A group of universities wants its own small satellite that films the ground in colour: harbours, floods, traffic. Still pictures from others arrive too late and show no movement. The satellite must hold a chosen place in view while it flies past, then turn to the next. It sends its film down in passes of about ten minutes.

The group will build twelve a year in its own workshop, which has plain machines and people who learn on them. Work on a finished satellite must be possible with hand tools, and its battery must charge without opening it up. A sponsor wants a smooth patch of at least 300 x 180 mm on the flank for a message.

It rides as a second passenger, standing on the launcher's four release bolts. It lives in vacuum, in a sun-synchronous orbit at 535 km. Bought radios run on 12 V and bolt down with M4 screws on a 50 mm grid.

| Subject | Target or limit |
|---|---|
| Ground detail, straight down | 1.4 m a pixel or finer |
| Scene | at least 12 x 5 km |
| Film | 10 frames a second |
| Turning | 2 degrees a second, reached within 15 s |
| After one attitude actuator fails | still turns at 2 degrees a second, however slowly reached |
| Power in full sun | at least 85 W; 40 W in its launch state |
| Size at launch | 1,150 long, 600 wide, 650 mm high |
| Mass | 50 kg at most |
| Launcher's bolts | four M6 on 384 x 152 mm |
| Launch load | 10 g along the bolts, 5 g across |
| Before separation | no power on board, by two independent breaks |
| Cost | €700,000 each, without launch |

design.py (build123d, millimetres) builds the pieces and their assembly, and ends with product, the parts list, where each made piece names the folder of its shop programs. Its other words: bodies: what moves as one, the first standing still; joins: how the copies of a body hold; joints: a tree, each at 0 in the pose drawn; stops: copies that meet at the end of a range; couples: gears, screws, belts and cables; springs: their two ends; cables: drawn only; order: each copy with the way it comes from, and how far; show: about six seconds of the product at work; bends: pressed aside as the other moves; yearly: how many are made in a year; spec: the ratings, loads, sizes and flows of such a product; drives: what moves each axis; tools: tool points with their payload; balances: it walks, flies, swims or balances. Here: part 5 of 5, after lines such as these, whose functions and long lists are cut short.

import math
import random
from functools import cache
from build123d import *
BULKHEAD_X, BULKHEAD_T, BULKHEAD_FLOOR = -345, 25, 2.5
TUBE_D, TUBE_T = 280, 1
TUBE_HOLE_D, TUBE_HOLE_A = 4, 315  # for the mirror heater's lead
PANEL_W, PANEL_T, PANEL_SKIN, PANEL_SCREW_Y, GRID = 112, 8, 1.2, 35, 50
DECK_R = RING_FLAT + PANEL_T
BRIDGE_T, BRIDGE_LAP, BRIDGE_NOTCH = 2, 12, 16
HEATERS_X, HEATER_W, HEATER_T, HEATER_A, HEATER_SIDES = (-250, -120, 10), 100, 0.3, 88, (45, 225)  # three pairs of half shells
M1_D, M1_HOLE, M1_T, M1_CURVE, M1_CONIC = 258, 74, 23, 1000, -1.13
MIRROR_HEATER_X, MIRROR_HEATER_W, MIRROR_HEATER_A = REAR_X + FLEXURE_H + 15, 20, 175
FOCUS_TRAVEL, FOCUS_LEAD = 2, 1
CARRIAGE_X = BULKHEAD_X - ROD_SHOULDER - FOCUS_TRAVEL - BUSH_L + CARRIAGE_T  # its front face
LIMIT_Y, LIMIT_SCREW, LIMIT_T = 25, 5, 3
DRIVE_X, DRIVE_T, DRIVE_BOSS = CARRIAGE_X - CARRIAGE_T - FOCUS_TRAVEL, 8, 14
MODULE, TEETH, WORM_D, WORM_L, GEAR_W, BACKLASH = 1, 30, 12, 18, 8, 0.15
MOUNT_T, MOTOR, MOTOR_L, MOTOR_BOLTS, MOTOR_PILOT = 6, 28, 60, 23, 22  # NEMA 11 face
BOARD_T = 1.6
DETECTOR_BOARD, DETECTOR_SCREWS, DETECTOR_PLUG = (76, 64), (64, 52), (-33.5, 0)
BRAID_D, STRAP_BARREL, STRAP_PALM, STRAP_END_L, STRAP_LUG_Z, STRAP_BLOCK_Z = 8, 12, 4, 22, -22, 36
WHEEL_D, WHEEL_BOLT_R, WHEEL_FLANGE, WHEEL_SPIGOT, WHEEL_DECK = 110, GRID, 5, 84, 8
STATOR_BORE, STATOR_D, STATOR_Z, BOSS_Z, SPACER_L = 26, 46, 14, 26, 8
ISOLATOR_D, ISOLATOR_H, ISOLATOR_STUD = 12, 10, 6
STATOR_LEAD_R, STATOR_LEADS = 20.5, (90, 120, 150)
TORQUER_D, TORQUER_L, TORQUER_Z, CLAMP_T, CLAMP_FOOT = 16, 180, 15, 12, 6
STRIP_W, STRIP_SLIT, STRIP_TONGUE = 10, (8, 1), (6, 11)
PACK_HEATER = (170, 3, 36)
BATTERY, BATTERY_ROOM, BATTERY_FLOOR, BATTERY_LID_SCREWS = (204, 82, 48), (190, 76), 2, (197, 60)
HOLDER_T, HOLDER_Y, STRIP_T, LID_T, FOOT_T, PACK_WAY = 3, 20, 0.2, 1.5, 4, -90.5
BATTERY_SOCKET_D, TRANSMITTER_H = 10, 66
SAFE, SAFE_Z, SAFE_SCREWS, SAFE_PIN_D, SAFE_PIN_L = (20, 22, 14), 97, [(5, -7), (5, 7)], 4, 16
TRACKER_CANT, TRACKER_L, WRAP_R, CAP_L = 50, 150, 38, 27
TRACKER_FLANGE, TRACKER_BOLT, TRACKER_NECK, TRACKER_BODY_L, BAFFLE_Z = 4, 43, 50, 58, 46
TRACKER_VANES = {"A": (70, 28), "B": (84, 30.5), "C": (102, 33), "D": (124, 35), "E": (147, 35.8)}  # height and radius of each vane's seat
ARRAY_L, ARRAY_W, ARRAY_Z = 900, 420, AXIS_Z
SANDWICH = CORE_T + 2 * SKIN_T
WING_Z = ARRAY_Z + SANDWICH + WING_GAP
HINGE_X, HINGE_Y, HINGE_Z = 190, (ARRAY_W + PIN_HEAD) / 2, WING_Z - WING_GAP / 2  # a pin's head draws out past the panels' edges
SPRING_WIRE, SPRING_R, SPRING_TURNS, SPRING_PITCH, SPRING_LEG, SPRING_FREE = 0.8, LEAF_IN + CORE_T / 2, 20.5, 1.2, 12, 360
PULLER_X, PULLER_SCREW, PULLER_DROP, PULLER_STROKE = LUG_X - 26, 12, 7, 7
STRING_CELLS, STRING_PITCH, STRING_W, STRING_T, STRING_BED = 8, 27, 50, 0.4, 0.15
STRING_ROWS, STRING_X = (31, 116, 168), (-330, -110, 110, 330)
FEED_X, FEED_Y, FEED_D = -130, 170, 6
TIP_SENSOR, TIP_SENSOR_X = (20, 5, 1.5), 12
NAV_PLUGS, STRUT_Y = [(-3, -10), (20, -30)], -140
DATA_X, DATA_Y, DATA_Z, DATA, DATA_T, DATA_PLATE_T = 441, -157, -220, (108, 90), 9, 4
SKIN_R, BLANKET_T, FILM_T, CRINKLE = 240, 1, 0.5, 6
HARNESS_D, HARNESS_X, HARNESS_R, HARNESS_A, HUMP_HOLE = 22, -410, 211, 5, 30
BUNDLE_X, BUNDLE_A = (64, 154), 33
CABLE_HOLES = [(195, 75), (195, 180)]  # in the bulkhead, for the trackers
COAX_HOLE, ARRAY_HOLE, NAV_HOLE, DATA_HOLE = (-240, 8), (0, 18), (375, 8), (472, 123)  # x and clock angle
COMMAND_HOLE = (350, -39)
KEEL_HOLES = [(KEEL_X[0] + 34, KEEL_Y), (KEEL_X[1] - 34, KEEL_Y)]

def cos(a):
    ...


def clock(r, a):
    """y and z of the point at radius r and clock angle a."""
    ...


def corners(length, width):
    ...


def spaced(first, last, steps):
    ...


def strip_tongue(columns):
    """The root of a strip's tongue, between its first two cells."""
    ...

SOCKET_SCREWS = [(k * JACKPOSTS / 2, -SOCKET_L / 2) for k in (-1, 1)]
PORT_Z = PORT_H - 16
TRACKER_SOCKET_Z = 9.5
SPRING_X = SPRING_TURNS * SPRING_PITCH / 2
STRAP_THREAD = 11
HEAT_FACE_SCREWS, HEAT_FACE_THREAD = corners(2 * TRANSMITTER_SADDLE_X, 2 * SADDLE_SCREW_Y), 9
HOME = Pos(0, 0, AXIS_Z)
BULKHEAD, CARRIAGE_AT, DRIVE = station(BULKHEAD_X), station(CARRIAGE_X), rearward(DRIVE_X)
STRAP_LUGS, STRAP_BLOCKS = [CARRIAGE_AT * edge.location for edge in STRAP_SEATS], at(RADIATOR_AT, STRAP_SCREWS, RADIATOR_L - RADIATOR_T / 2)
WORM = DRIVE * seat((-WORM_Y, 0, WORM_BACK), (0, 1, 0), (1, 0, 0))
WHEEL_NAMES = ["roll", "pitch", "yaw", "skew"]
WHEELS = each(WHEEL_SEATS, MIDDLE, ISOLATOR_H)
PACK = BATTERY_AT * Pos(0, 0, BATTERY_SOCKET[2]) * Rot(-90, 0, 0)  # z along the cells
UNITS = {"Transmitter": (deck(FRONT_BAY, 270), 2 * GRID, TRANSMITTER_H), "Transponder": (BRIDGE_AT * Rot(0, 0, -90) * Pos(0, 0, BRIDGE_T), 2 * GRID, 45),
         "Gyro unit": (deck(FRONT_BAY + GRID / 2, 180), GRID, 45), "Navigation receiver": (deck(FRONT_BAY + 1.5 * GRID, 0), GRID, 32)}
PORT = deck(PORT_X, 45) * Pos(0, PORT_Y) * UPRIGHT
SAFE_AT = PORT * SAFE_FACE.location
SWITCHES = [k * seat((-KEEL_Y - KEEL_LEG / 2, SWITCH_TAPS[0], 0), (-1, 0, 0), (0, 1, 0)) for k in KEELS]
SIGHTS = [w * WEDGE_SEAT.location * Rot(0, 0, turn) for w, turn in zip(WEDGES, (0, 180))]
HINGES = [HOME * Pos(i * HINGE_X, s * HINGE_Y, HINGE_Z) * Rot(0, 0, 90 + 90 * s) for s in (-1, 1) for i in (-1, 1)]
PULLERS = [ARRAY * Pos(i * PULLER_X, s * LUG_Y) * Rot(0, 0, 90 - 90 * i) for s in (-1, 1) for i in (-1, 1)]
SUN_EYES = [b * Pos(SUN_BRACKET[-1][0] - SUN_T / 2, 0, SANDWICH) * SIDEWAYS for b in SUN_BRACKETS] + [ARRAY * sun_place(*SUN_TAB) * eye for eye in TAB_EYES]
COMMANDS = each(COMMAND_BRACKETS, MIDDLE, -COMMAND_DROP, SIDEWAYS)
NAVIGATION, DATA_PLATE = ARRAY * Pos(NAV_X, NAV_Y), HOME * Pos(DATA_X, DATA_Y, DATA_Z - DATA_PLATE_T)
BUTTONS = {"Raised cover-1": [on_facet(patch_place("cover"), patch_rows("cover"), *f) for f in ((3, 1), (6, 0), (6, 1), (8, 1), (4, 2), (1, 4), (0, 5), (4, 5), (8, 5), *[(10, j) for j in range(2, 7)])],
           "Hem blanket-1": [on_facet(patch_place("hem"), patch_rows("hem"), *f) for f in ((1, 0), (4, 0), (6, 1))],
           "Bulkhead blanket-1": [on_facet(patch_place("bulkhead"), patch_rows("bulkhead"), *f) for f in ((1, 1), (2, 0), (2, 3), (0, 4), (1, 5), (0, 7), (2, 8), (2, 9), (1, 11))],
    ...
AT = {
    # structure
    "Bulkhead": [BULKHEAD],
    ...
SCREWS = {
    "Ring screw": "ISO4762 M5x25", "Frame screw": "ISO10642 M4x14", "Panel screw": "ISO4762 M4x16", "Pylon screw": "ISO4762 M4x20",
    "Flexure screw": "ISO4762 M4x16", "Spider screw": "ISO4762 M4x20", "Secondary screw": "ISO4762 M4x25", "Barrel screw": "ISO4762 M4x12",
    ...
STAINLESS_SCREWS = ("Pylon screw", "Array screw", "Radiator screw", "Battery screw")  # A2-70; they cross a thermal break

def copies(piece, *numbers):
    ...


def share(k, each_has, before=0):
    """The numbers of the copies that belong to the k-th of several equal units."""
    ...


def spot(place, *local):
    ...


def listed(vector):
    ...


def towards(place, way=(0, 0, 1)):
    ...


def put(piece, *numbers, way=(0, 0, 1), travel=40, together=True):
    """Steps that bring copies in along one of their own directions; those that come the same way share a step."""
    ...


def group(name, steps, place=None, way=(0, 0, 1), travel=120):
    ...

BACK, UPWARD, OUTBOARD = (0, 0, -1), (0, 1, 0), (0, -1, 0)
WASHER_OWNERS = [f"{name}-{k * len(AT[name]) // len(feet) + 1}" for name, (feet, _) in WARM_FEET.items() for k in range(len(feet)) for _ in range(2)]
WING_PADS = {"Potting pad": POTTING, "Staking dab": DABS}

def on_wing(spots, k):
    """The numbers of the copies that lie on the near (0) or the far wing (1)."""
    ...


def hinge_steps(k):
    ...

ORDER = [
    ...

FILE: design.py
    *[s for k in range(4) for s in hinge_steps(k)],
    *put("Keel blanket", travel=80), *put("Separation switch"), *put("Switch screw"), *put("Far blanket"), *put("Far shoulder blanket"),
    *put("Bus radiator"), *put("Transmitter radiator"), *put("Post screw"), *put("Saddle screw", *range(5, 13)), *put("Belly blanket"), *put("Side blanket"),
    *put("Shoulder blanket", way=(0, *clock(1, 60))), *put("Raised cover", travel=60), *put("Rear side blanket"), *put("Hem blanket"), *put("Bulkhead blanket"), *put("Rim blanket", travel=20),
    *put("Front blanket"), *put("Focal blanket", way=(0, -1, 0), travel=150), *put("Focal lid blanket", travel=60), *put("Hump blanket", travel=60),
    *put("Message sheet", way=(0, *clock(1, 70)), travel=20), *put("Name sheet"), *put("Belly sheet"), *put("Tape label", travel=6), *put("Tape patch", travel=6),
    *group("data antenna", [*put("Data bracket"), *put("Data plate", way=BACK), *put("Data plate screw"), *put("Data antenna"), *put("Data screw"), *put("Tape flag")], HOME, (1, 0, 0), 120), *put("Data bracket screw"),
    *put("Tracker wrap", travel=8), *[s for k, place in enumerate(SIGHTS, 1) for s in group(f"cap {k}", put("Tracker cap", k) + put("Cap band", k), place, travel=40)], *put("Blanket button", travel=6),
]


def paired(kind, firsts, seconds):
    """Joins each of the first copies to its even share of the second."""
    return [[a, seconds[k * len(seconds) // len(firsts)], kind] for k, a in enumerate(firsts)]


SEAMS = [("Shoulder blanket", "Top blanket"), ("Side blanket", "Top blanket"), ("Far shoulder blanket", "Top blanket"), ("Far blanket", "Keel blanket"), ("Belly blanket", "Keel blanket"),
         ("Side blanket", "Belly blanket"), ("Shoulder blanket", "Side blanket"), ("Raised cover", "Shoulder blanket"), ("Raised cover", "Side blanket"), ("Raised cover", "Belly blanket"),
         ("Rear side blanket", "Shoulder blanket"), ("Rear side blanket", "Raised cover"), ("Hem blanket", "Rear side blanket"), ("Hem blanket", "Belly blanket"),
         ("Bulkhead blanket", "Belly blanket"), ("Bulkhead blanket", "Rear blanket"), ("Focal blanket", "Rear blanket"), ("Focal lid blanket", "Focal blanket"), ("Hump blanket", "Focal lid blanket")]
TAPED = [("Top blanket", "Ring frame"), ("Keel blanket", "Ring frame"), ("Rear blanket", "Bulkhead"), ("Message sheet", "Shoulder blanket"), ("Name sheet", "Side blanket"),
         ("Belly sheet", "Belly blanket"), ("Tape label", "Hem blanket"), ("Tape patch", "Hem blanket"), ("Array connector", "Top blanket"), ("Tape flag", "Data plate")]
JOINS = [
    *paired("glue", copies("Tube ring"), copies("Telescope tube")), *paired("glue", copies("Hood vane"), ["Telescope tube-2"]), *paired("glue", copies("Tube heater"), ["Telescope tube-1"]),
    *paired("glue", copies("Tube heater"), copies("Tube blanket")), *paired("glue", copies("Panel insulator"), copies("Equipment panel")),
    *paired("glue", copies("Thermal washer"), WASHER_OWNERS), *paired("glue", copies("Array spacer"), copies("Pylon")),
    *paired("press", copies("Hoist nut"), ["Ring frame-2"]), *paired("press", copies("Separation cone"), copies("Separation foot")),
    *paired("press", copies("Dowel"), ["Bulkhead-1", "Tube ring-2", "Spider-1"]), *paired("press", copies("Flexure dowel"), ["Bulkhead-1"]),
    *paired("glue", copies("Mirror flexure") + copies("Mirror heater"), ["Primary mirror-1"]),
    *paired("glue", copies("Front lens") + copies("Field lens") + copies("Lens spacer") + copies("Lens sleeve") + copies("Primary baffle"), ["Corrector barrel-1"]),
    *paired("press", copies("Guide bush") + copies("Focus nut"), ["Carriage-1"]), ["Image sensor-1", "Detector board-1", "solder"],
    ["Sensor hood-1", "Image sensor-1", "glue"], ["Infrared filter-1", "Sensor hood-1", "glue"], ["Limit magnet-1", "Carriage-1", "glue"],
    *paired("press", copies("Bearing inner ring", 7, 8), ["Worm-1"]), *paired("press", copies("Bearing outer ring", 7, 8), copies("Worm pillow")),
    *paired("glue", copies("Wheel stator"), copies("Wheel base")), *paired("glue", copies("Magnet ring"), copies("Flywheel")), *paired("press", copies("Wheel shaft"), copies("Flywheel")),
    *paired("solder", copies("Round socket"), copies("Hall board")), *paired("glue", copies("Wall socket"), copies("Tracker body")), ["Battery socket-1", "Battery tray-1", "glue"],
    # every screw goes in with thread locker; it is listed for those that turn
    *paired("glue", copies("End screw"), ["Lead screw-1", *copies("Wheel shaft")]), *paired("glue", copies("Set screw"), ["Worm wheel-1", "Coupling-1", "Coupling-1"]),
    *paired("glue", copies("Trim screw"), copies("Flywheel")),
    *paired("glue", copies("Torquer clamp"), copies("Torquer rod")),
    *paired("solder", copies("Micro-D socket"), ["Power board-1", "Interface board-1", "Computer board-1"]),
    *paired("solder", copies("Stack socket") + copies("Stack connector"), ["Power board-1", "Interface board-1", "Computer board-1"]),
    *[[cell, holder, "glue"] for cell in copies("Cell") for holder in copies("Cell holder")], *paired("glue", copies("Cell holder") + copies("Cell guard"), ["Battery tray-1"]),
    *paired("glue", copies("Cell"), ["Battery heater-1"]),
    # the strips are spot welded to the cells from the outside, with two electrodes side by side
    *[[strip, cell, "weld"] for strip, first, last in (("Series strip-1", 1, 12), ("Series strip-2", 7, 18), ("Terminal strip-1", 13, 18), ("Terminal strip-2", 1, 6)) for cell in copies("Cell", *range(first, last + 1))],

    *paired("glue", copies("Tracker head"), copies("Tracker body")), *paired("glue", copies("Tracker lens"), copies("Tracker body")), *paired("glue", copies("Tracker wrap"), copies("Tracker baffle")),
    *[j for letter in TRACKER_VANES for j in paired("glue", copies(f"Tracker vane {letter}"), copies("Tracker baffle"))],
    *paired("glue", ["Centre back skin-1", "Centre face skin-1"], ["Centre core-1"]), *paired("glue", copies("Centre string") + copies("Snubber") + copies("Stand-off"), ["Centre face skin-1"]),
    *paired("glue", copies("Tip sensor"), ["Near wing core-1", "Far wing core-1"]),
    *[[leaf, skin, "glue"] for leaves, skins in ((range(1, 5), ["Centre back skin-1", "Centre face skin-1"]), ((5, 6), copies("Near wing skin")), ((7, 8), copies("Far wing skin")))
      for leaf in copies("Hinge leaf", *leaves) for skin in skins],
    *[j for side in ("Near", "Far") for j in paired("glue", copies(f"{side} wing skin"), [f"{side} wing core-1"]) + paired("glue", copies(f"{side} string"), copies(f"{side} wing skin"))],
    *[[pad, skin, "glue"] for k, skin in enumerate(("Near wing skin-2", "Far wing skin-2")) for piece, spots in WING_PADS.items() for pad in copies(piece, *on_wing(spots, k))],
    *paired("glue", copies("Feed-through"), ["Centre core-1", "Centre core-1", "Near wing core-1", "Far wing core-1"]), *paired("sew", copies("Cap band"), copies("Tracker cap")),
    *[[f"{a}-1", f"{b}-1", "sew"] for a, b in SEAMS], *[[f"{a}-1", f"{b}-1", "glue"] for a, b in TAPED], *paired("glue", ["Front blanket-1", "Far blanket-1", "Far shoulder blanket-1"], ["Ring frame-2"]),
    *paired("sew", copies("Rim blanket"), ["Rear blanket-1"]),
    *paired("glue", copies("Blanket button"), [blanket for blanket, places in BUTTONS.items() for _ in places]),
]


def rotor(k):
    return ([f"{p}-{k + 1}" for p in ("Flywheel", "Wheel shaft", "Magnet ring", "Inner spacer", "Bearing inner ring", "Flanged bearing inner ring")]
            + copies("Trim screw", *share(k, 2)) + [f"End washer-{k + 2}", f"End screw-{k + 2}"])


def wing(k, side):
    pads = [pad for piece, spots in WING_PADS.items() for pad in copies(piece, *on_wing(spots, k))]
    return (copies(f"{side} wing core") + copies(f"{side} wing skin") + copies(f"{side} string") + pads + copies("Feed-through", k + 3) + copies("Hinge leaf", *share(k, 2, 4))
            + copies("Leaf screw", *share(k, 4)) + copies("Hold-down lug", *share(k, 2)) + copies("Lug shim", *share(k, 2)) + copies("Lug screw", *share(k, 4)) + copies("Tip sensor", k + 1))


def joint(name, kind, place, way=(0, 0, 1), **more):
    return {"name": name, "type": kind, "on": "bus", "moves": name, "at": listed(spot(place)), "axis": towards(place, way), **more}


def polar(x, r, a):
    return Vector(x, *clock(r, a))


def local(place, *point):
    return spot(place, *point) - spot(HOME)


def cable(d, finish, *route, first="bus", last="bus", moving=1):
    """Runs through the corners of a route and rounds each to four diameters. moving: how many points ride on the first or last body."""
    route = [Vector(p) for p in route]
    ways = [(b - a).normalized() for a, b in zip(route, route[1:])]
    points = [(route[0], ways[0])]
    for corner, before, after in zip(route[1:], ways, ways[1:]):
        cut = max(4 * d * math.tan(math.radians(before.get_angle(after)) / 2), 2 * d)
        points += [(corner - before * cut, before), (corner + after * cut, after)]
    points.append((route[-1], ways[-1]))
    bodies = [first] * moving + ["bus"] * (len(points) - 2 * moving) + [last] * moving
    return {"d": d, "finish": finish, "through": [[body, listed(p + spot(HOME)), listed(way)] for body, (p, way) in zip(bodies, points)]}


def lane(x, r, first, last):
    """Corners of a run round the tube."""
    return [polar(x, r, a) for a in spaced(first, last, math.ceil(abs(last - first) / 24))]


def leave(board, socket, aside, to):
    """From one of a board's four sockets round the tube, in that board's lane, to a clock angle."""
    place = AT["Micro-D socket"][4 * board + socket]
    mouth, corner = local(place, aside, 5, 4.4), local(place, aside, 27, 4.4)
    start = 316 if socket < 2 else 224
    return [mouth, corner, *(lane(mouth.X, LANES[board], start, to) if abs(to - start) > 8 else [polar(mouth.X, LANES[board], to)])]


def enter(place, *point, way=(0, 0, 1), straight=24):
    """The last straight of a route, into a socket."""
    return [local(place, *Vector(point) + Vector(way) * straight), local(place, *point)]


def to_round(k):
    return enter((AT["Round socket"] + AT["Wall socket"] + AT["Battery socket"])[k - 1], 0, 0, 3, straight=28)


def to_unit(name, aside=0):
    place, pitch, _ = UNITS[name]
    return enter(place, -pitch / 2 - 12, aside, 24, way=(-1, 0, 0), straight=30)


def to_torquer(k, end):
    return enter(AT["Torquer rod"][k], 0, 0, end * TORQUER_L / 2, way=(0, 0, end), straight=16)


def from_array(end, aside, up=10):
    """Out of the array connector's rear (0) or front (1)."""
    return enter(AT["Array connector"][0], BUNDLE_X[end], aside, SKIN_R + up, way=(2 * end - 1, 0, 0), straight=20)[::-1]


def to_sun(k):
    """The near sensor's cable ends under it, where its two leads part."""
    return enter(SUN_EYES[k], -11, 0, 0.75, way=(-1, 0, 0), straight=7) if k else [local(SUN_EYES[0], *SUN_FORK)]


def to_tongue(piece, k, columns):
    """Off the tongue of a battery strip, into the room between the strips and the tray."""
    x, y = strip_tongue(columns)
    return [local(AT[piece][k - 1], x - back, y - STRIP_TONGUE[1] + 2 + back / 2, z) for back, z in ((0, STRIP_T), (9, 3.9))]


def wing_loop(side):
    """Round the hinge line to the feed-through on the wing's back, with slack along it."""
    y = side * HINGE_Y
    return [(LOOP_X, y - side * 44, UNDER - 3), (LOOP_X, y + side * 9, UNDER - 3), (FEED_X, y + side * 9, WING_Z + SANDWICH + 4), (FEED_X, side * FEED_Y, WING_Z + SANDWICH + 1)]


def collector(side, body, z):
    """The insulated ribbon that gathers the strings of one face: out between the outer rows and back along the inner one; and its branch to the feed-through."""
    outer, inner, end = side * (STRING_ROWS[1] + STRING_ROWS[2]) / 2, side * (STRING_ROWS[0] + STRING_W / 2), STRING_X[-1] + STRING_CELLS * STRING_PITCH / 2
    return [cable(0.4, WIRE, (STRING_X[-1] if side > 0 else STRING_X[-2], outer, z), (-end - 2, outer, z), (-end - 2, inner, z), (STRING_X[-1], inner, z), first=body, last=body, moving=3),
            cable(0.4, WIRE, (FEED_X, side * FEED_Y, z), (FEED_X, outer, z), first=body, last=body)]


def tip_lead(side, body):
    """A flat lead from a tip sensor, between the strings of the wing's back, to the cable at the feed-through."""
    z, row = WING_Z + SANDWICH + STRING_T / 2, side * (STRING_ROWS[1] + STRING_ROWS[2]) / 2 - side * 0.6
    route = [(side * (TIP_SENSOR_X - TIP_SENSOR[0] / 2), side, z - 1), (0, side, z + 0.5), (0, row, z), (FEED_X + FEED_D, row, z), (FEED_X + FEED_D, side * FEED_Y, z + 1)]
    return cable(0.4, WIRE, *route, first=body, last=body, moving=4)


LANES, UNDER, LOOP_X = (197, 209, 222), ARRAY_Z - 5, FEED_X + 45
SUN_FORK = (-15, 12, -4)
POWER, INTERFACE, COMPUTER = range(3)
TOP_REAR, TOP_FRONT, LOW_REAR, LOW_FRONT = range(4)
WIRE, COAX, FOIL = "white plastic", "#2a6fb0 plastic", "gold"
SLEEVE_Y, SLEEVE_Z = clock(HARNESS_R, HARNESS_A)
SLEEVE = [Vector(HARNESS_X - 3, SLEEVE_Y, 160), Vector(BULKHEAD_X, SLEEVE_Y, SLEEVE_Z), Vector(BULKHEAD_X + 50, SLEEVE_Y, SLEEVE_Z)]
SLEEVE_WAY = Vector(0.28, 0, 0.96)

# Supply. The array (open: 40 strings, 8.4 A; shut: 20 strings, 4.2 A) and the charging port feed the battery through diodes on the power board:
#   3S6P, 19.8 Ah, behind its 15 A fuse and protection module. A comparator shunts the array at 12.3 V without any software, and a suppressor backs it.
#   Under 0 C in the pack a second comparator lowers that limit to 11 V, so that cold cells are not filled.
#   Bus 11.4 to 12.3 V, 10 A. The two separation switches are the stop: each works one of two FETs in series between all three sources and the bus,
#   so that nothing has power until both feet have left the launcher. A pole of the safe switch lies in series with each of them:
#   while its pin is in, the satellite is off on its stand and on the hoist, and the port still charges it.
#   5 V, 3 A: converter on the power board. 3.3 V, 1 A: a regulator on each board, and the level of all logic. Every branch that leaves a board has a fuse or a current-limiting driver.
# Power board:     array, charging port, battery, separation and safe switches; three pairs of tube heaters (0.33 A each), the mirror heater (0.17 A)
#                  and the transmitter (3.3 A) on switches. These heaters are pulsed in proportion, to hold tube and mirror within 0.2 K; the focus drive follows what is left.
#                  The battery heater (1 A) hangs on a fuse and its own thermostat, which closes under 10 C, also in safe mode.
# Interface board: focus stepper (0.67 A) with its encoder and limit switch, three torquers (0.1 A) on bridges, four pin pullers (1.25 A) between
#                  an arming switch and one of their own; eight sun sensors, gyro and both star trackers on its inputs.
# Computer board:  four wheels (1.7 A peak) on three-phase drivers with current limit and Hall sensors; control of camera, transponder, transmitter and navigation receiver.
# Each RS-422 pair, and the CAN pair, has a TVS array close behind its socket.
# The video goes from the detector straight to the recorder in the transmitter: four lanes of 2.5 Gbit/s carry their own clock, and 10 frames a second need 6.
# Each cable is a bundle with its returns. Its plug, and the ties that lace it to the panels every 80 mm, are left out
CABLES = [
    # array feeders, charging port, safe switch, battery, separation switches, transmitter supply, heaters
    *[cable(5, WIRE, *leave(board, TOP_FRONT, -6, 360 + ARRAY_HOLE[1]), polar(x, LANES[board], ARRAY_HOLE[1]), polar(x, SKIN_R + 22, ARRAY_HOLE[1]), *from_array(0, aside, up)[::-1])
      for board, x, aside, up in ((POWER, 3, 8, 7), (INTERFACE, -4, 8, 14))],
    cable(3, WIRE, *leave(POWER, TOP_FRONT, 3, 392), local(PORT, 22.5, 36, 0), *enter(PORT, 10, PORT_Z, 0, way=(1, 0, 0), straight=12.5)),
    cable(2, WIRE, *leave(POWER, LOW_FRONT, 0, 222), *lane(100, 176, 232, 385), local(PORT, 22.5, 36, 10), local(PORT, 22.5, SAFE_Z - 17, 10), *enter(SAFE_AT, SAFE[0] / 2, 0, SAFE[2] / 2, way=(1, 0, 0), straight=14)),
    cable(6, WIRE, *leave(POWER, LOW_REAR, 3, 232), *lane(130, 190, 232, 112), *to_round(7)),
    *[cable(3, WIRE, *leave(POWER, socket, -4, 212), polar(hole[0] + ahead, 184, 208), (*hole, -200), (*hole, -252), local(switch, 20, 7 * sign, 5))
      for socket, hole, ahead, sign, switch in zip((LOW_REAR, LOW_FRONT), KEEL_HOLES, (40, -40), (-1, 1), SWITCHES)],
    cable(5, WIRE, *leave(POWER, LOW_FRONT, 4, 217), polar(100, 184, 224), polar(150, 184, 250), *to_unit("Transmitter", 8)),
    *[cable(1.6, WIRE, *leave(POWER, TOP_REAR, 4 * k - 4 + s, 316)[:2], polar(x, 180, 315 + 3 * s), polar(x, TUBE_D / 2 + HEATER_T, 315 + 3 * s)) for k, x in enumerate(HEATERS_X) for s in (-1, 1)],
    cable(1.6, WIRE, *leave(POWER, TOP_REAR, -7, 316)[:2], *[polar(MIRROR_HEATER_X, r, TUBE_HOLE_A) for r in (180, M1_D / 2 + HEATER_T)]),
    # torquers, gyro, star trackers
    cable(2, WIRE, *leave(INTERFACE, TOP_FRONT, 0, 340), polar(-14, 205, 340), *to_torquer(0, 1)),
    cable(2, WIRE, *leave(INTERFACE, TOP_FRONT, 3, 322), polar(259, 209, 322), *to_torquer(1, 1)),
    cable(2, WIRE, *leave(INTERFACE, TOP_FRONT, 6, 316)[:2], *to_torquer(2, -1)),
    cable(3, WIRE, *leave(INTERFACE, LOW_FRONT, 0, 222), polar(215, 209, 222), *to_unit("Gyro unit")),
    *[cable(4, WIRE, *leave(INTERFACE, LOW_REAR, aside, 224), *lane(x, r, 214, a), polar(BULKHEAD_X - 24, r, a), *to_round(k))
      for (r, a), aside, x, k in zip(CABLE_HOLES, (-4, 4), (-290, -298), (5, 6))],
    # wheels and radios
    cable(4, WIRE, *leave(COMPUTER, TOP_FRONT, 1, 415), *to_round(1)),
    cable(4, WIRE, *leave(COMPUTER, TOP_FRONT, 6, 452), *to_round(2)),
    cable(4, WIRE, *leave(COMPUTER, LOW_REAR, 0, 224), polar(-150, 200, 216), *to_round(3)),
    cable(4, WIRE, *leave(COMPUTER, TOP_REAR, 6, 462), *to_round(4)),
    cable(3, WIRE, *leave(COMPUTER, TOP_FRONT, -5, 354), polar(60, 214, 354), polar(270, 214, 354), *to_unit("Navigation receiver")),
    cable(4, WIRE, *leave(COMPUTER, LOW_FRONT, -4, 230), polar(60, 214, 236), *lane(165, 222, 236, 300), polar(240, 196, 304), *to_unit("Transponder", 10)),
    cable(4, WIRE, *leave(COMPUTER, LOW_FRONT, 4, 226), polar(100, 205, 230), polar(150, 200, 252), *to_unit("Transmitter")),
    # camera and focus motor, which share a wrapped harness from the bulkhead to the hump, and the detector's heat straps
    cable(5, WIRE, *leave(COMPUTER, TOP_REAR, -3, 358), SLEEVE[2] + (40, -4, 3), SLEEVE[2] + (0, -4, 3)),
    cable(4, WIRE, SLEEVE[2] + (0, -3, -5), polar(-220, 203, 7), *lane(100, 203, 367, 300), polar(150, 192, 286), *to_unit("Transmitter", -8)),
    cable(3, WIRE, *leave(INTERFACE, TOP_REAR, 0, 356), SLEEVE[2] + (30, 5, -3), SLEEVE[2] + (0, 5, -3)),
    {"d": HARNESS_D, "finish": FOIL, "through": [["bus", listed(p + spot(HOME)), listed(way)] for p, way in zip(SLEEVE, (SLEEVE_WAY, (1, 0, 0), (1, 0, 0)))]},
    cable(3, WIRE, (CARRIAGE_X + BOARD_T, *DETECTOR_PLUG), (CARRIAGE_X + 20, *DETECTOR_PLUG), (CARRIAGE_X + 20, -22, 59), (CARRIAGE_X - 14, -16, 63), SLEEVE[0] - SLEEVE_WAY * 24, SLEEVE[0], first="focus"),
    cable(3, WIRE, *enter(AT["Focus motor"][0], 0, 0, MOTOR_L, straight=12)[::-1], SLEEVE[0] + (0, 6, 0) - SLEEVE_WAY * 14, SLEEVE[0] + (0, 6, 0)),
    cable(1.6, WIRE, *enter(AT["Limit switch"][0], 0, DRIVE_T, LIMIT_T, straight=30)[::-1], SLEEVE[0] + (0, -6, 0) - SLEEVE_WAY * 14, SLEEVE[0] + (0, -6, 0)),
    *[cable(BRAID_D, "copper", local(lug, STRAP_END_L, 0, STRAP_BARREL / 2), local(lug, STRAP_BLOCK_Z - STRAP_LUG_Z, 0, STRAP_BARREL / 2), local(block, 0, 0, -STRAP_END_L), first="focus")
      for lug, block in zip(STRAP_LUGS, STRAP_BLOCKS)],
    # coaxial cables of the command, navigation and data antennas
    *[cable(3, COAX, *enter(antenna, 0, 0, -34, way=BACK)[::-1], (-300, y, UNDER - 8), polar(COAX_HOLE[0] + k, 268, COAX_HOLE[1]), *lane(COAX_HOLE[0] + k, 226, 360 + COAX_HOLE[1], 302 + k / 2),
            polar(-200, 232, 302 + k / 2), polar(-120, 232, 302 + k / 2), polar(60, 216, 302 + k / 2), polar(150, 216, 302 + k / 2), polar(240, 212, 309 + k / 2), *to_unit("Transponder", -3 - k))
      for antenna, y, k in zip(COMMANDS, (-46, -36), (3, -3))],
    *[cable(3, COAX, *enter(antenna, 0, 0, -34, way=BACK, straight=41 + k)[::-1], *[polar(COMMAND_HOLE[0] - k, r, COMMAND_HOLE[1]) for r in (262, (DECK_R + BRIDGE_T + UNITS["Transponder"][2]) / cos(45 + COMMAND_HOLE[1]))])
      for antenna, k in zip(COMMANDS[2:], (4, -4))],
    *[cable(3, COAX, *enter(NAVIGATION, *plug, -30, way=BACK, straight=26)[::-1], polar(NAV_HOLE[0] + k, 262, NAV_HOLE[1] + 8), polar(NAV_HOLE[0] + k, 262, NAV_HOLE[1]), polar(NAV_HOLE[0] + k, 194, NAV_HOLE[1]))
      for plug, k in zip(NAV_PLUGS, (-4, 4))],
    cable(6, FOIL, (DATA_X - 16, DATA_Y - 25, DATA_Z + 7), (DATA_HOLE[0] - 4, DATA_Y - 38, DATA_Z + 9), polar(DATA_HOLE[0], 282, DATA_HOLE[1]), polar(DATA_HOLE[0], 205, DATA_HOLE[1]),
          *lane(DATA_HOLE[0] - 12, 205, DATA_HOLE[1] + 20, 254), *enter(UNITS["Transmitter"][0], GRID + 6, 30, 40, way=(1, 0, 0), straight=60)),
    # under the array: strings of the fixed panel and the wings, pin pullers, sun sensors
    *[cable(2, WIRE, *from_array(0, 3 * s, 17), *way, (FEED_X + 16, s * FEED_Y, UNDER - 7), (FEED_X, s * FEED_Y, UNDER - 7), (FEED_X, s * FEED_Y, ARRAY_Z))
      for s, way in ((-1, []), (1, [(20, -120, UNDER - 14), (-40, 0, UNDER - 12)]))],
    cable(2, WIRE, *from_array(0, -5, 17), (-30, -170, UNDER - 3), *wing_loop(-1), last="near wing", moving=2),
    cable(2, WIRE, *from_array(0, -10, 17), (-40, -125, UNDER - 3), (LOOP_X, -125, UNDER - 3), *wing_loop(1)[1:], last="far wing", moving=2),
    *[cable(1.6, WIRE, *from_array(k % 2, -4 + 3 * k, 4 + 8 * (k % 2)), *way, *enter(PULLERS[k], -22, 0, -PULLER_DROP, way=(-1, 0, 0), straight=12))
      for k, way in enumerate([[(-30, -110, UNDER - 2)], [(165, -110, 250)], [(20, -110, UNDER - 6), (-30, 78, UNDER - 2)], [(200, -105, 250), (165, -30, UNDER - 12)]])],
    *[cable(1.2, WIRE, *from_array(k == 3, -12 + k, 9), *way, *to_sun(k))
      for k, way in enumerate([[(-30, -185, UNDER - 7)], [(-30, -110, UNDER - 7), (-100, 150, UNDER - 7)], [(-30, -116, UNDER - 7), (-320, -116, UNDER - 7)], [(240, -110, UNDER - 18), (330, 86, UNDER - 7), (455, 86, UNDER - 7)],
                               [(-30, -104, UNDER - 7), (-130, 106, UNDER - 7), (-490, 126, UNDER - 3)], [(-30, -100, UNDER - 7), (-134, 102, UNDER - 7), (-300, 102, UNDER - 7), (-490, 70, UNDER - 3)]])],
    cable(1, WIRE, *[local(SUN_EYES[0], *p) for p in ((7.5, 14.5, 2.5), (5, 20, 0), (-8, 25, -2.5), (-14, 22, -3), SUN_FORK)]),
    cable(1, "red plastic", *[local(SUN_EYES[0], *p) for p in ((-7.5, 14.5, 2.5), (-8, 29, -1), (-14, 29, -3), SUN_FORK)]),
    tip_lead(-1, "near wing"), tip_lead(1, "far wing"),
    *[ribbon for side, name in ((-1, "near wing"), (1, "far wing"))
      for body, z in (("bus", ARRAY_Z + SANDWICH + STRING_T), (name, WING_Z - STRING_T), (name, WING_Z + SANDWICH + STRING_T)) for ribbon in collector(side, body, z)],
    # leads inside the wheels, the trackers and the battery, whose poles have AWG 14
    *[cable(0.8, "copper", *[local(w, *clock(STATOR_LEAD_R, a), z) for z in (WHEEL_DECK + BOARD_T, STATOR_Z + 1)]) for w in WHEELS for a in STATOR_LEADS],
    *[cable(1, WIRE, *[local(s, 0, *p) for p in ((TRACKER_NECK / 2 - 6, TRACKER_SOCKET_Z), (10, TRACKER_SOCKET_Z), (8, 14))]) for s in SIGHTS],
    cable(2.4, "red plastic", *to_tongue("Terminal strip", 1, 3), *[local(PACK, x, 0, z) for x, z in ((PACK_WAY - 2.5, 36.4), (PACK_WAY, 12), (-BATTERY_ROOM[0] / 2, 1))]),
    cable(2.4, "black plastic", *to_tongue("Terminal strip", 2, 3), local(PACK, -30, -8, -36.4)),
    cable(2.4, "black plastic", *[local(PACK, x, 0, z) for x, z in ((-30, -36.4), (PACK_WAY - 2.5, -36.4), (PACK_WAY, -12), (-BATTERY_ROOM[0] / 2, -1))]),
    # the protection module's taps on the two series strips and the plus pole, and the leads of the battery heater and its thermistor
    *[cable(0.6, WIRE, *to_tongue(*strip), *[local(PACK, x, y, z) for x, z in ((PACK_WAY + 0.6, 34.5), (PACK_WAY + 0.6, -34.4), (-40, -34.4), (-30, -36))])
      for strip, y in ((("Series strip", 1, 6), 1.5), (("Terminal strip", 1, 3), -1.5))],
    cable(0.6, WIRE, *to_tongue("Series strip", 2, 6), local(PACK, 80, -4, -36.4), local(PACK, 30, -4, -36.4)),
    cable(1.6, WIRE, local(PACK, -PACK_HEATER[0] / 2, 0, 0), local(PACK, -BATTERY_ROOM[0] / 2, 0, 0)),
]


def made(name, material, finish, **more):
    return {name: {"folder": name.lower().replace(" ", "_").replace("-", "_"), "material": material, "finish": finish, **more}}


def bought(name, what, finish, grams, **more):
    return {name: {"bought": what, "finish": finish, "grams": grams, **more}}


def thread(d, pitch, first, last, male=False):
    return {"male": male, "d": d, "pitch": pitch, "from": list(first), "to": list(last)}


ALLOY, SHEET, HARD, STAINLESS, BRONZE = "aluminium 6061-T6", "aluminium 5052-H32", "aluminium 7075-T6", "stainless steel 303", "phosphor bronze"
BLACK, BARE, GOLD, SILVER = "black anodised aluminium", "aluminium", "gold", "silver"
PULLER, STEPPER = "shape-memory linear actuator (pin puller) 45 N, 7 mm, 12 V 15 W", "NEMA 11 vacuum stepper motor 12 V 0.67 A 0.06 N m with encoder"
TORQUE_MOTOR, NAVIGATOR = "frameless brushless motor 53 x 13, 12 V 20 W 25 mN m", "GNSS patch antenna 100 x 100 with two SMA plugs"
CELL_STRING = "solar cell string on polyimide film, 8 triple-junction cells 26 x 50, with blocking diode, 18.8 V 0.21 A"
# All bearings are stainless, of class P4, with phenolic cages and PFPE vacuum grease
BEARING, FLANGED_BEARING = "BEARING 696", "flanged ball bearing F696, 6 x 15 x 5, stainless, class P4, PFPE vacuum grease"
SAFE_SWITCH = "remove-before-flight switch with pin, two poles, 12 V 1 A"
PIECES = {}
for entry in [
    *[made(n, ALLOY, BLACK) for n in ("Bulkhead", "Tube ring", "Ring frame", "Pylon", "Separation foot", "Spider", "Secondary baffle", "Corrector barrel", "Lens spacer", "Lens sleeve", "Sensor hood", "Primary baffle", "Carriage", "Drive plate", "Worm pillow", "Motor mount", "Wheel cover",
                                      "Battery tray", "Avionics tray", "Port post", "Tracker body", "Tracker baffle", "Centre core", "Near wing core", "Far wing core", "Navigation plate", "Data plate", "Command bracket")],
    *[made(n, ALLOY, BARE) for n in ("Equipment panel", "Wheel base", "Torquer clamp", "Avionics base", "Coupling", "Avionics saddle", "Transmitter saddle")],
    *[made(f"Tracker vane {letter}", ALLOY, BLACK) for letter in TRACKER_VANES],
    *[made(n, ALLOY, GOLD) for n in ("Tracker plate", "Tracker wedge")],
    *[made(n, ALLOY, SILVER) for n in ("Primary mirror", "Secondary mirror")],
    *[made(n, SHEET, BLACK) for n in ("Telescope tube", "Hood vane", "Battery lid", "Avionics lid", "Centre back skin", "Centre face skin", "Near wing skin", "Far wing skin", "Sun bracket", "Sun tab")],
    *[made(n, SHEET, BARE) for n in ("Roll bracket", "Skew bracket", "Heat bridge")], *[made(n, SHEET, "white paint") for n in ("Radiator", "Bus radiator", "Transmitter radiator")],
    made("Heat post", ALLOY, BARE, threads=[thread(4, 0.7, (0, 0, -7.5), (0, 0, -1.5), True)]), made("Data bracket", SHEET, GOLD),
    made("Hinge leaf", HARD, BLACK), made("Hold-down lug", HARD, BARE), made("Mirror flexure", "titanium grade 2", "titanium"),
    *[made(n, STAINLESS, "stainless steel") for n in ("Guide rod", "Worm", "Flywheel", "Wheel shaft", "Inner spacer", "End washer", "Separation cone")], made("Hinge pin", "stainless steel 420", "stainless steel"),
    *[made(n, "stainless steel 304", "stainless steel") for n in ("Bearing retainer", "Secondary shim", "Lug shim", "Focus spring")], made("Strut", "stainless steel 304", "blackened steel"),
    made("Hinge spring", "stainless spring steel 301", "blackened steel"), made("Hinge latch", "stainless spring steel 301", "blackened steel", flexible=True),
    *[made(n, "phenolic laminate", "brown plastic") for n in ("Panel insulator", "Thermal washer", "Stand-off")], made("Array spacer", "phenolic laminate", "black plastic"),
    made("Lead screw", STAINLESS, "stainless steel", threads=[thread(6, FOCUS_LEAD, (0, 0, -11), (0, 0, 0.5), True)]),
    made("Focus nut", BRONZE, "bronze", threads=[thread(6, FOCUS_LEAD, (0, 0, 0), (0, 0, 10))]), made("Guide bush", BRONZE, "bronze"), made("Worm wheel", BRONZE, "bronze"),
    made("Hinge sleeve", "acetal (POM)", "black plastic"), made("Cell holder", "PC", "white plastic"), made("Blanket button", "PA6", "white plastic"),
    *[made(n, "silicone", "white rubber") for n in ("Potting pad", "Staking dab")], made("Snubber", "foam", "white rubber"), *[made(n, "steel DC01", "nickel") for n in ("Series strip", "Terminal strip")],
    *[made(n, "FR4", "green") for n in ("Detector board", "Hall board", "Power board", "Interface board", "Computer board")],
    *[made(n, "fabric", SILVER) for n in ("Top blanket", "Shoulder blanket", "Side blanket", "Rear side blanket", "Far blanket", "Far shoulder blanket", "Tracker wrap", "Tube blanket")],
    *[made(n, "fabric", GOLD) for n in ("Keel blanket", "Hem blanket", "Raised cover", "Belly blanket", "Belly sheet", "Bulkhead blanket", "Rim blanket", "Rear blanket", "Focal blanket", "Focal lid blanket", "Hump blanket")],
    *[made(n, "PET", GOLD) for n in ("Message sheet", "Name sheet", "Tape flag")], *[made(n, "PET", SILVER) for n in ("Tape label", "Tape patch")],
    *[made(n, "fabric", "black plastic") for n in ("Front blanket", "Tracker cap")],
    *[{name: {"bought": size, **({"finish": "stainless steel"} if name in STAINLESS_SCREWS else {})}} for name, size in SCREWS.items()],
    {"Dowel": {"bought": "ISO2338 4x16"}, "Flexure dowel": {"bought": "ISO2338 2x8"}, "Strut washer": {"bought": "ISO7089 M3"}, "Hinge clip": {"bought": "DIN6799 3.2"}, "Limit magnet": {"bought": "MAGNET 3x2"}},
    bought("Cell", "lithium-ion cell 18650, 3.6 V 3.3 Ah", "nickel", 47),
    bought("Battery heater", "silicone heater mat 170 x 36 x 3, 12 V 12 W, with thermistor, thermostat and cut-out", "orange plastic", 22, material="silicone"),
    bought("Mirror heater", "polyimide foil heater 790 x 20, 12 V 2 W, with thermistor and cut-out thermostat", "orange plastic", 7),
    bought("Infrared filter", "infrared-cut glass filter 46 x 24 x 1, 420 to 680 nm, coated", "clear", 3, material="glass"),
    bought("Strap lug", "crimp lug for copper braid of 25 mm2, hole M4", "copper", 18),
    bought("Strap block", "crimp end block for copper braid of 25 mm2, thread M4", "copper", 32, threads=[thread(4, 0.7, (0, 0, 0), (0, 0, -STRAP_THREAD))]),
    bought("Safe switch", SAFE_SWITCH, "black plastic", 12), bought("Safe pin", SAFE_SWITCH, "#7a1c22 plastic", 3),
    bought("Tip sensor", "cosine sun sensor on a flex strip, 20 x 5, 5 V", "#c9b46a plastic", 0.3),
    {"Bearing inner ring": {"bought": BEARING}, "Bearing outer ring": {"bought": BEARING}},
    bought("Flanged bearing inner ring", FLANGED_BEARING, "steel", 1.3), bought("Flanged bearing outer ring", FLANGED_BEARING, "steel", 3),
    bought("Wave spring", "wave spring washer 14.7 x 11.7 x 0.22, 17-7 PH, 1.3 free, 50 N/mm", "stainless steel", 0.1, flexible=True),
    bought("Wheel isolator", "captive silicone isolator 12 x 10, M4, 25 Hz at 0.25 kg, 1.5 to its stops", "dark grey plastic", 4,
           threads=[thread(4, 0.7, (0, 0, -ISOLATOR_STUD), (0, 0, 0), True), thread(4, 0.7, (0, 0, ISOLATOR_H), (0, 0, ISOLATOR_H - 6.5))]),
    bought("Hoist nut", "self-clinching nut M8, stainless", "stainless steel", 4, threads=[thread(8, 1.25, (0, 0, -5.5), (0, 0, 2.2))]),
    bought("Limit switch", "dual Hall limit switch 5 V", "black plastic", 2), bought("Feed-through", "insulated feed-through 6 x 6, two poles, 5 A", "black plastic", 0.5),
    bought("Cap band", "elastic band 6 x 1, 200 round", "black rubber", 1.5, material="rubber"),
    bought("Wheel stator", TORQUE_MOTOR, "copper", 60), bought("Magnet ring", TORQUE_MOTOR, "steel", 45),
    bought("Focus motor", STEPPER, "black paint", 170, threads=[thread(2.5, 0.45, (*c, 0), (*c, 5)) for c in corners(MOTOR_BOLTS, MOTOR_BOLTS)]), bought("Motor shaft", STEPPER, "steel", 5),
    bought("Pin puller", PULLER, BARE, 32), bought("Release pin", PULLER, "steel", 2),
    bought("Front lens", "fused silica meniscus lens 56, R600 and R96, coated", "clear", 39, material="glass"), bought("Field lens", "fused silica meniscus lens 56, R83 and R192, coated", "clear", 27, material="glass"),
    bought("Tube grommet", "silicone grommet, hole 4, bore 1.6", "black rubber", 0.1, material="silicone"),
    bought("Grommet", "silicone grommet, hole 12, bore 6", "black rubber", 1, material="silicone"), bought("Wall socket", "keyed micro-circular bulkhead socket, 9 ways, 3 A", "nickel", 3),
    bought("Image sensor", "colour CMOS image sensor 12000 x 5000, 3.2 um, 3.3 V, four serial lanes of 2.5 Gbit/s with embedded clock", "dark grey plastic", 18),
    bought("Tube heater", "polyimide foil heater 12 V 2 W with thermistor and cut-out thermostat", "orange plastic", 16), bought("Torquer rod", "magnetorquer rod 16 x 180, 5 A m2, 12 V 1 W", "black plastic", 240),
    bought("Round socket", "keyed micro-circular board socket, 8 ways, 3 A", "nickel", 2), bought("Battery socket", "keyed circular bulkhead socket, 2 ways of 20 A and 5 of 3 A", "nickel", 6),
    bought("Port socket", "circular charging socket 12 V 5 A with dust cap", "white plastic", 20),
    bought("Micro-D socket", "micro-D socket J30J, 21 ways, 3 A a contact", "nickel", 8, threads=[thread(2, 0.4, (*p, 0), (*p, 6)) for p in SOCKET_SCREWS]),
    bought("Stack socket", "board socket 2 x 20, 2 mm pitch", "black plastic", 2), bought("Stack connector", "stack-through board socket 2 x 20, 2 mm pitch, tails 10.5", "black plastic", 3),
    bought("Cell guard", "3S lithium protection module with 15 A fuse and thermistor", "green plastic", 8),
    bought("Transmitter", "X-band transmitter with video encoder and 256 GB recorder, 12 V 40 W", BLACK, 1100,
           threads=[thread(4, 0.7, (*p, TRANSMITTER_H), (*p, TRANSMITTER_H - HEAT_FACE_THREAD)) for p in HEAT_FACE_SCREWS]),
    bought("Transponder", "X-band command transponder 12 V 8 W", BLACK, 700),
    bought("Gyro unit", "three-axis fibre gyro 12 V 3 W", BLACK, 400), bought("Navigation receiver", "GNSS receiver 5 V 1.5 W", BLACK, 200),
    bought("Separation switch", "sealed plunger switch 12 V 5 A", "black plastic", 12),
    bought("Tracker head", "star camera head, CMOS with processor, 5 V 1 W", "green plastic", 35), bought("Tracker lens", "objective 25 mm f/1.4", "black glass", 70),
    *[bought(n, CELL_STRING, "#0c1020 glass", 9) for n in ("Centre string", "Near string", "Far string")],
    bought("Sun sensor", "cosine sun sensor 30 x 22, 5 V", "#c9b46a plastic", 3), bought("Array connector", "array plug and socket, 37 ways, taped", "#d9cf9c plastic", 70),
    bought("Navigation antenna", NAVIGATOR, "light grey paint", 150), bought("Navigation patch", NAVIGATOR, "#e6d8cc plastic", 110),
    bought("Command antenna", "X-band patch antenna 46 x 46 with SMA plug", "light grey paint", 30), bought("Data antenna", "X-band patch array antenna 108 x 90 with SMA plug", "light grey paint", 180),
]:
    PIECES.update(entry)

RELEASES = [f"release {k}" for k in range(1, 5)]
SPINS = [f"{name} wheel" for name in WHEEL_NAMES]
product = {
    "name": "Jilin-1 Gaofen-03C video microsatellite",
    "yearly": 12,
    "pieces": PIECES,
    "bodies": {
        "bus": [], "near wing": wing(0, "Near"), "far wing": wing(1, "Far"), **{name: rotor(k) for k, name in enumerate(SPINS)},
        **{name: [f"Release pin-{k + 1}"] for k, name in enumerate(RELEASES)},
        "focus": [c for p in ("Carriage", "Guide bush", "Focus nut", "Detector board", "Image sensor", "Sensor hood", "Infrared filter", "Limit magnet", "Detector screw", "Strap lug") for c in copies(p)]
                 + copies("Strap screw", 1, 2),
        "focus screw": ["Lead screw-1", "Worm wheel-1", "Set screw-1", "End washer-1", "End screw-1", *copies("Bearing inner ring", 5, 6)],
        "focus worm": ["Worm-1", "Coupling-1", "Motor shaft-1", *copies("Set screw", 2, 3), *copies("Bearing inner ring", 7, 8)],
        "upper cap": ["Tracker cap-1", "Cap band-1"], "lower cap": ["Tracker cap-2", "Cap band-2"], "safe pin": ["Safe pin-1"],
    },
    "joins": JOINS,
    "joints": [
        *[joint(name, "hinge", w) for name, w in zip(SPINS, WHEELS)],
        *[joint(name, "slide", pin, BACK, range=[0, PULLER_STROKE]) for name, pin in zip(RELEASES, AT["Release pin"])],
        *[joint(name, "hinge", HINGES[2 * k], (1, 0, 0), range=[0, 180], after={r: PULLER_STROKE for r in RELEASES[2 * k : 2 * k + 2]}, holds_by=[f"Release pin-{2 * k + 1}", f"Hold-down lug-{2 * k + 1}"])
          for k, name in enumerate(("near wing", "far wing"))],
        joint("focus", "slide", CARRIAGE_AT, range=[-FOCUS_TRAVEL, FOCUS_TRAVEL]), joint("focus screw", "hinge", CARRIAGE_AT), joint("focus worm", "hinge", WORM),
        *[joint(name, "slide", cap, range=[0, 2 * CAP_L], loose=True) for name, cap in zip(("upper cap", "lower cap"), AT["Tracker cap"])],
        joint("safe pin", "slide", AT["Safe pin"][0], range=[0, SAFE_PIN_L + 4], loose=True),
    ],
    "stops": [
        *[{"joint": name, "at": 180, "between": [f"Hinge leaf-{2 * k + 5}", f"Hinge leaf-{2 * k + 1}"]} for k, name in enumerate(("near wing", "far wing"))],
        {"joint": "focus", "at": FOCUS_TRAVEL, "between": ["Guide bush-1", "Guide rod-3"]}, {"joint": "focus", "at": -FOCUS_TRAVEL, "between": ["Carriage-1", "Drive plate-1"]},
    ],
    "couples": [
        {"follows": "focus screw", "drive": "focus worm", "ratio": -1 / TEETH, "between": ["Worm wheel-1", "Worm-1"]},
        {"follows": "focus", "drive": "focus screw", "ratio": -FOCUS_LEAD / 360, "between": ["Focus nut-1", "Lead screw-1"]},
    ],
    "bends": [[f"Hinge latch-{k}", f"Hinge leaf-{k + 4}"] for k in range(1, 5)],
    "springs": [{"copy": f"Hinge spring-{k + 1}", "from": ["bus", listed(spot(h, SPRING_X, SPRING_LEG, -SPRING_R))],
                 "to": ["near wing" if k < 2 else "far wing", listed(spot(h, -SPRING_X, SPRING_LEG, SPRING_R))]} for k, h in enumerate(HINGES)]
               + [{"copy": f"Focus spring-{k + 1}", "from": ["bus", listed(spot(s, 0, 0, BULKHEAD_X - CARRIAGE_X))], "to": ["focus", listed(spot(s))]} for k, s in enumerate(AT["Focus spring"])],
    "drives": [
        *[{"joint": name, "by": [f"Wheel stator-{k + 1}", f"Magnet ring-{k + 1}"], "rated": 0.015, "peak": 0.025, "speed": 36000} for k, name in enumerate(SPINS)],
        *[{"joint": name, "by": [f"Pin puller-{k + 1}", f"Release pin-{k + 1}"], "rated": 45, "peak": 45, "speed": 50} for k, name in enumerate(RELEASES)],
        {"joint": "focus worm", "by": ["Focus motor-1", "Motor shaft-1"], "rated": 0.04, "peak": 0.06, "speed": 2160},
    ],
    "tools": [{"on": "Image sensor-1", "at": listed(spot(AT["Image sensor"][0], 0, 0, 3)), "payload_kg": 0}],
    "cables": CABLES,
    "order": ORDER,
    "show": [
        {"move": {r: PULLER_STROKE for r in RELEASES}, "seconds": 0.5},
        {"move": {"near wing": 180, "far wing": 180}, "seconds": 2.5},
        {"move": {name: 1440 for name in SPINS}, "seconds": 1.5, "steady": True},
        {"move": {"focus worm": 360 * TEETH * 1.5}, "seconds": 1.5},
    ],
    "balances": True,
    "spec": {"grams": 40000, "volts": 12, "hot": dict.fromkeys(copies("Tube heater") + copies("Mirror heater") + copies("Battery heater"), 25)},
}
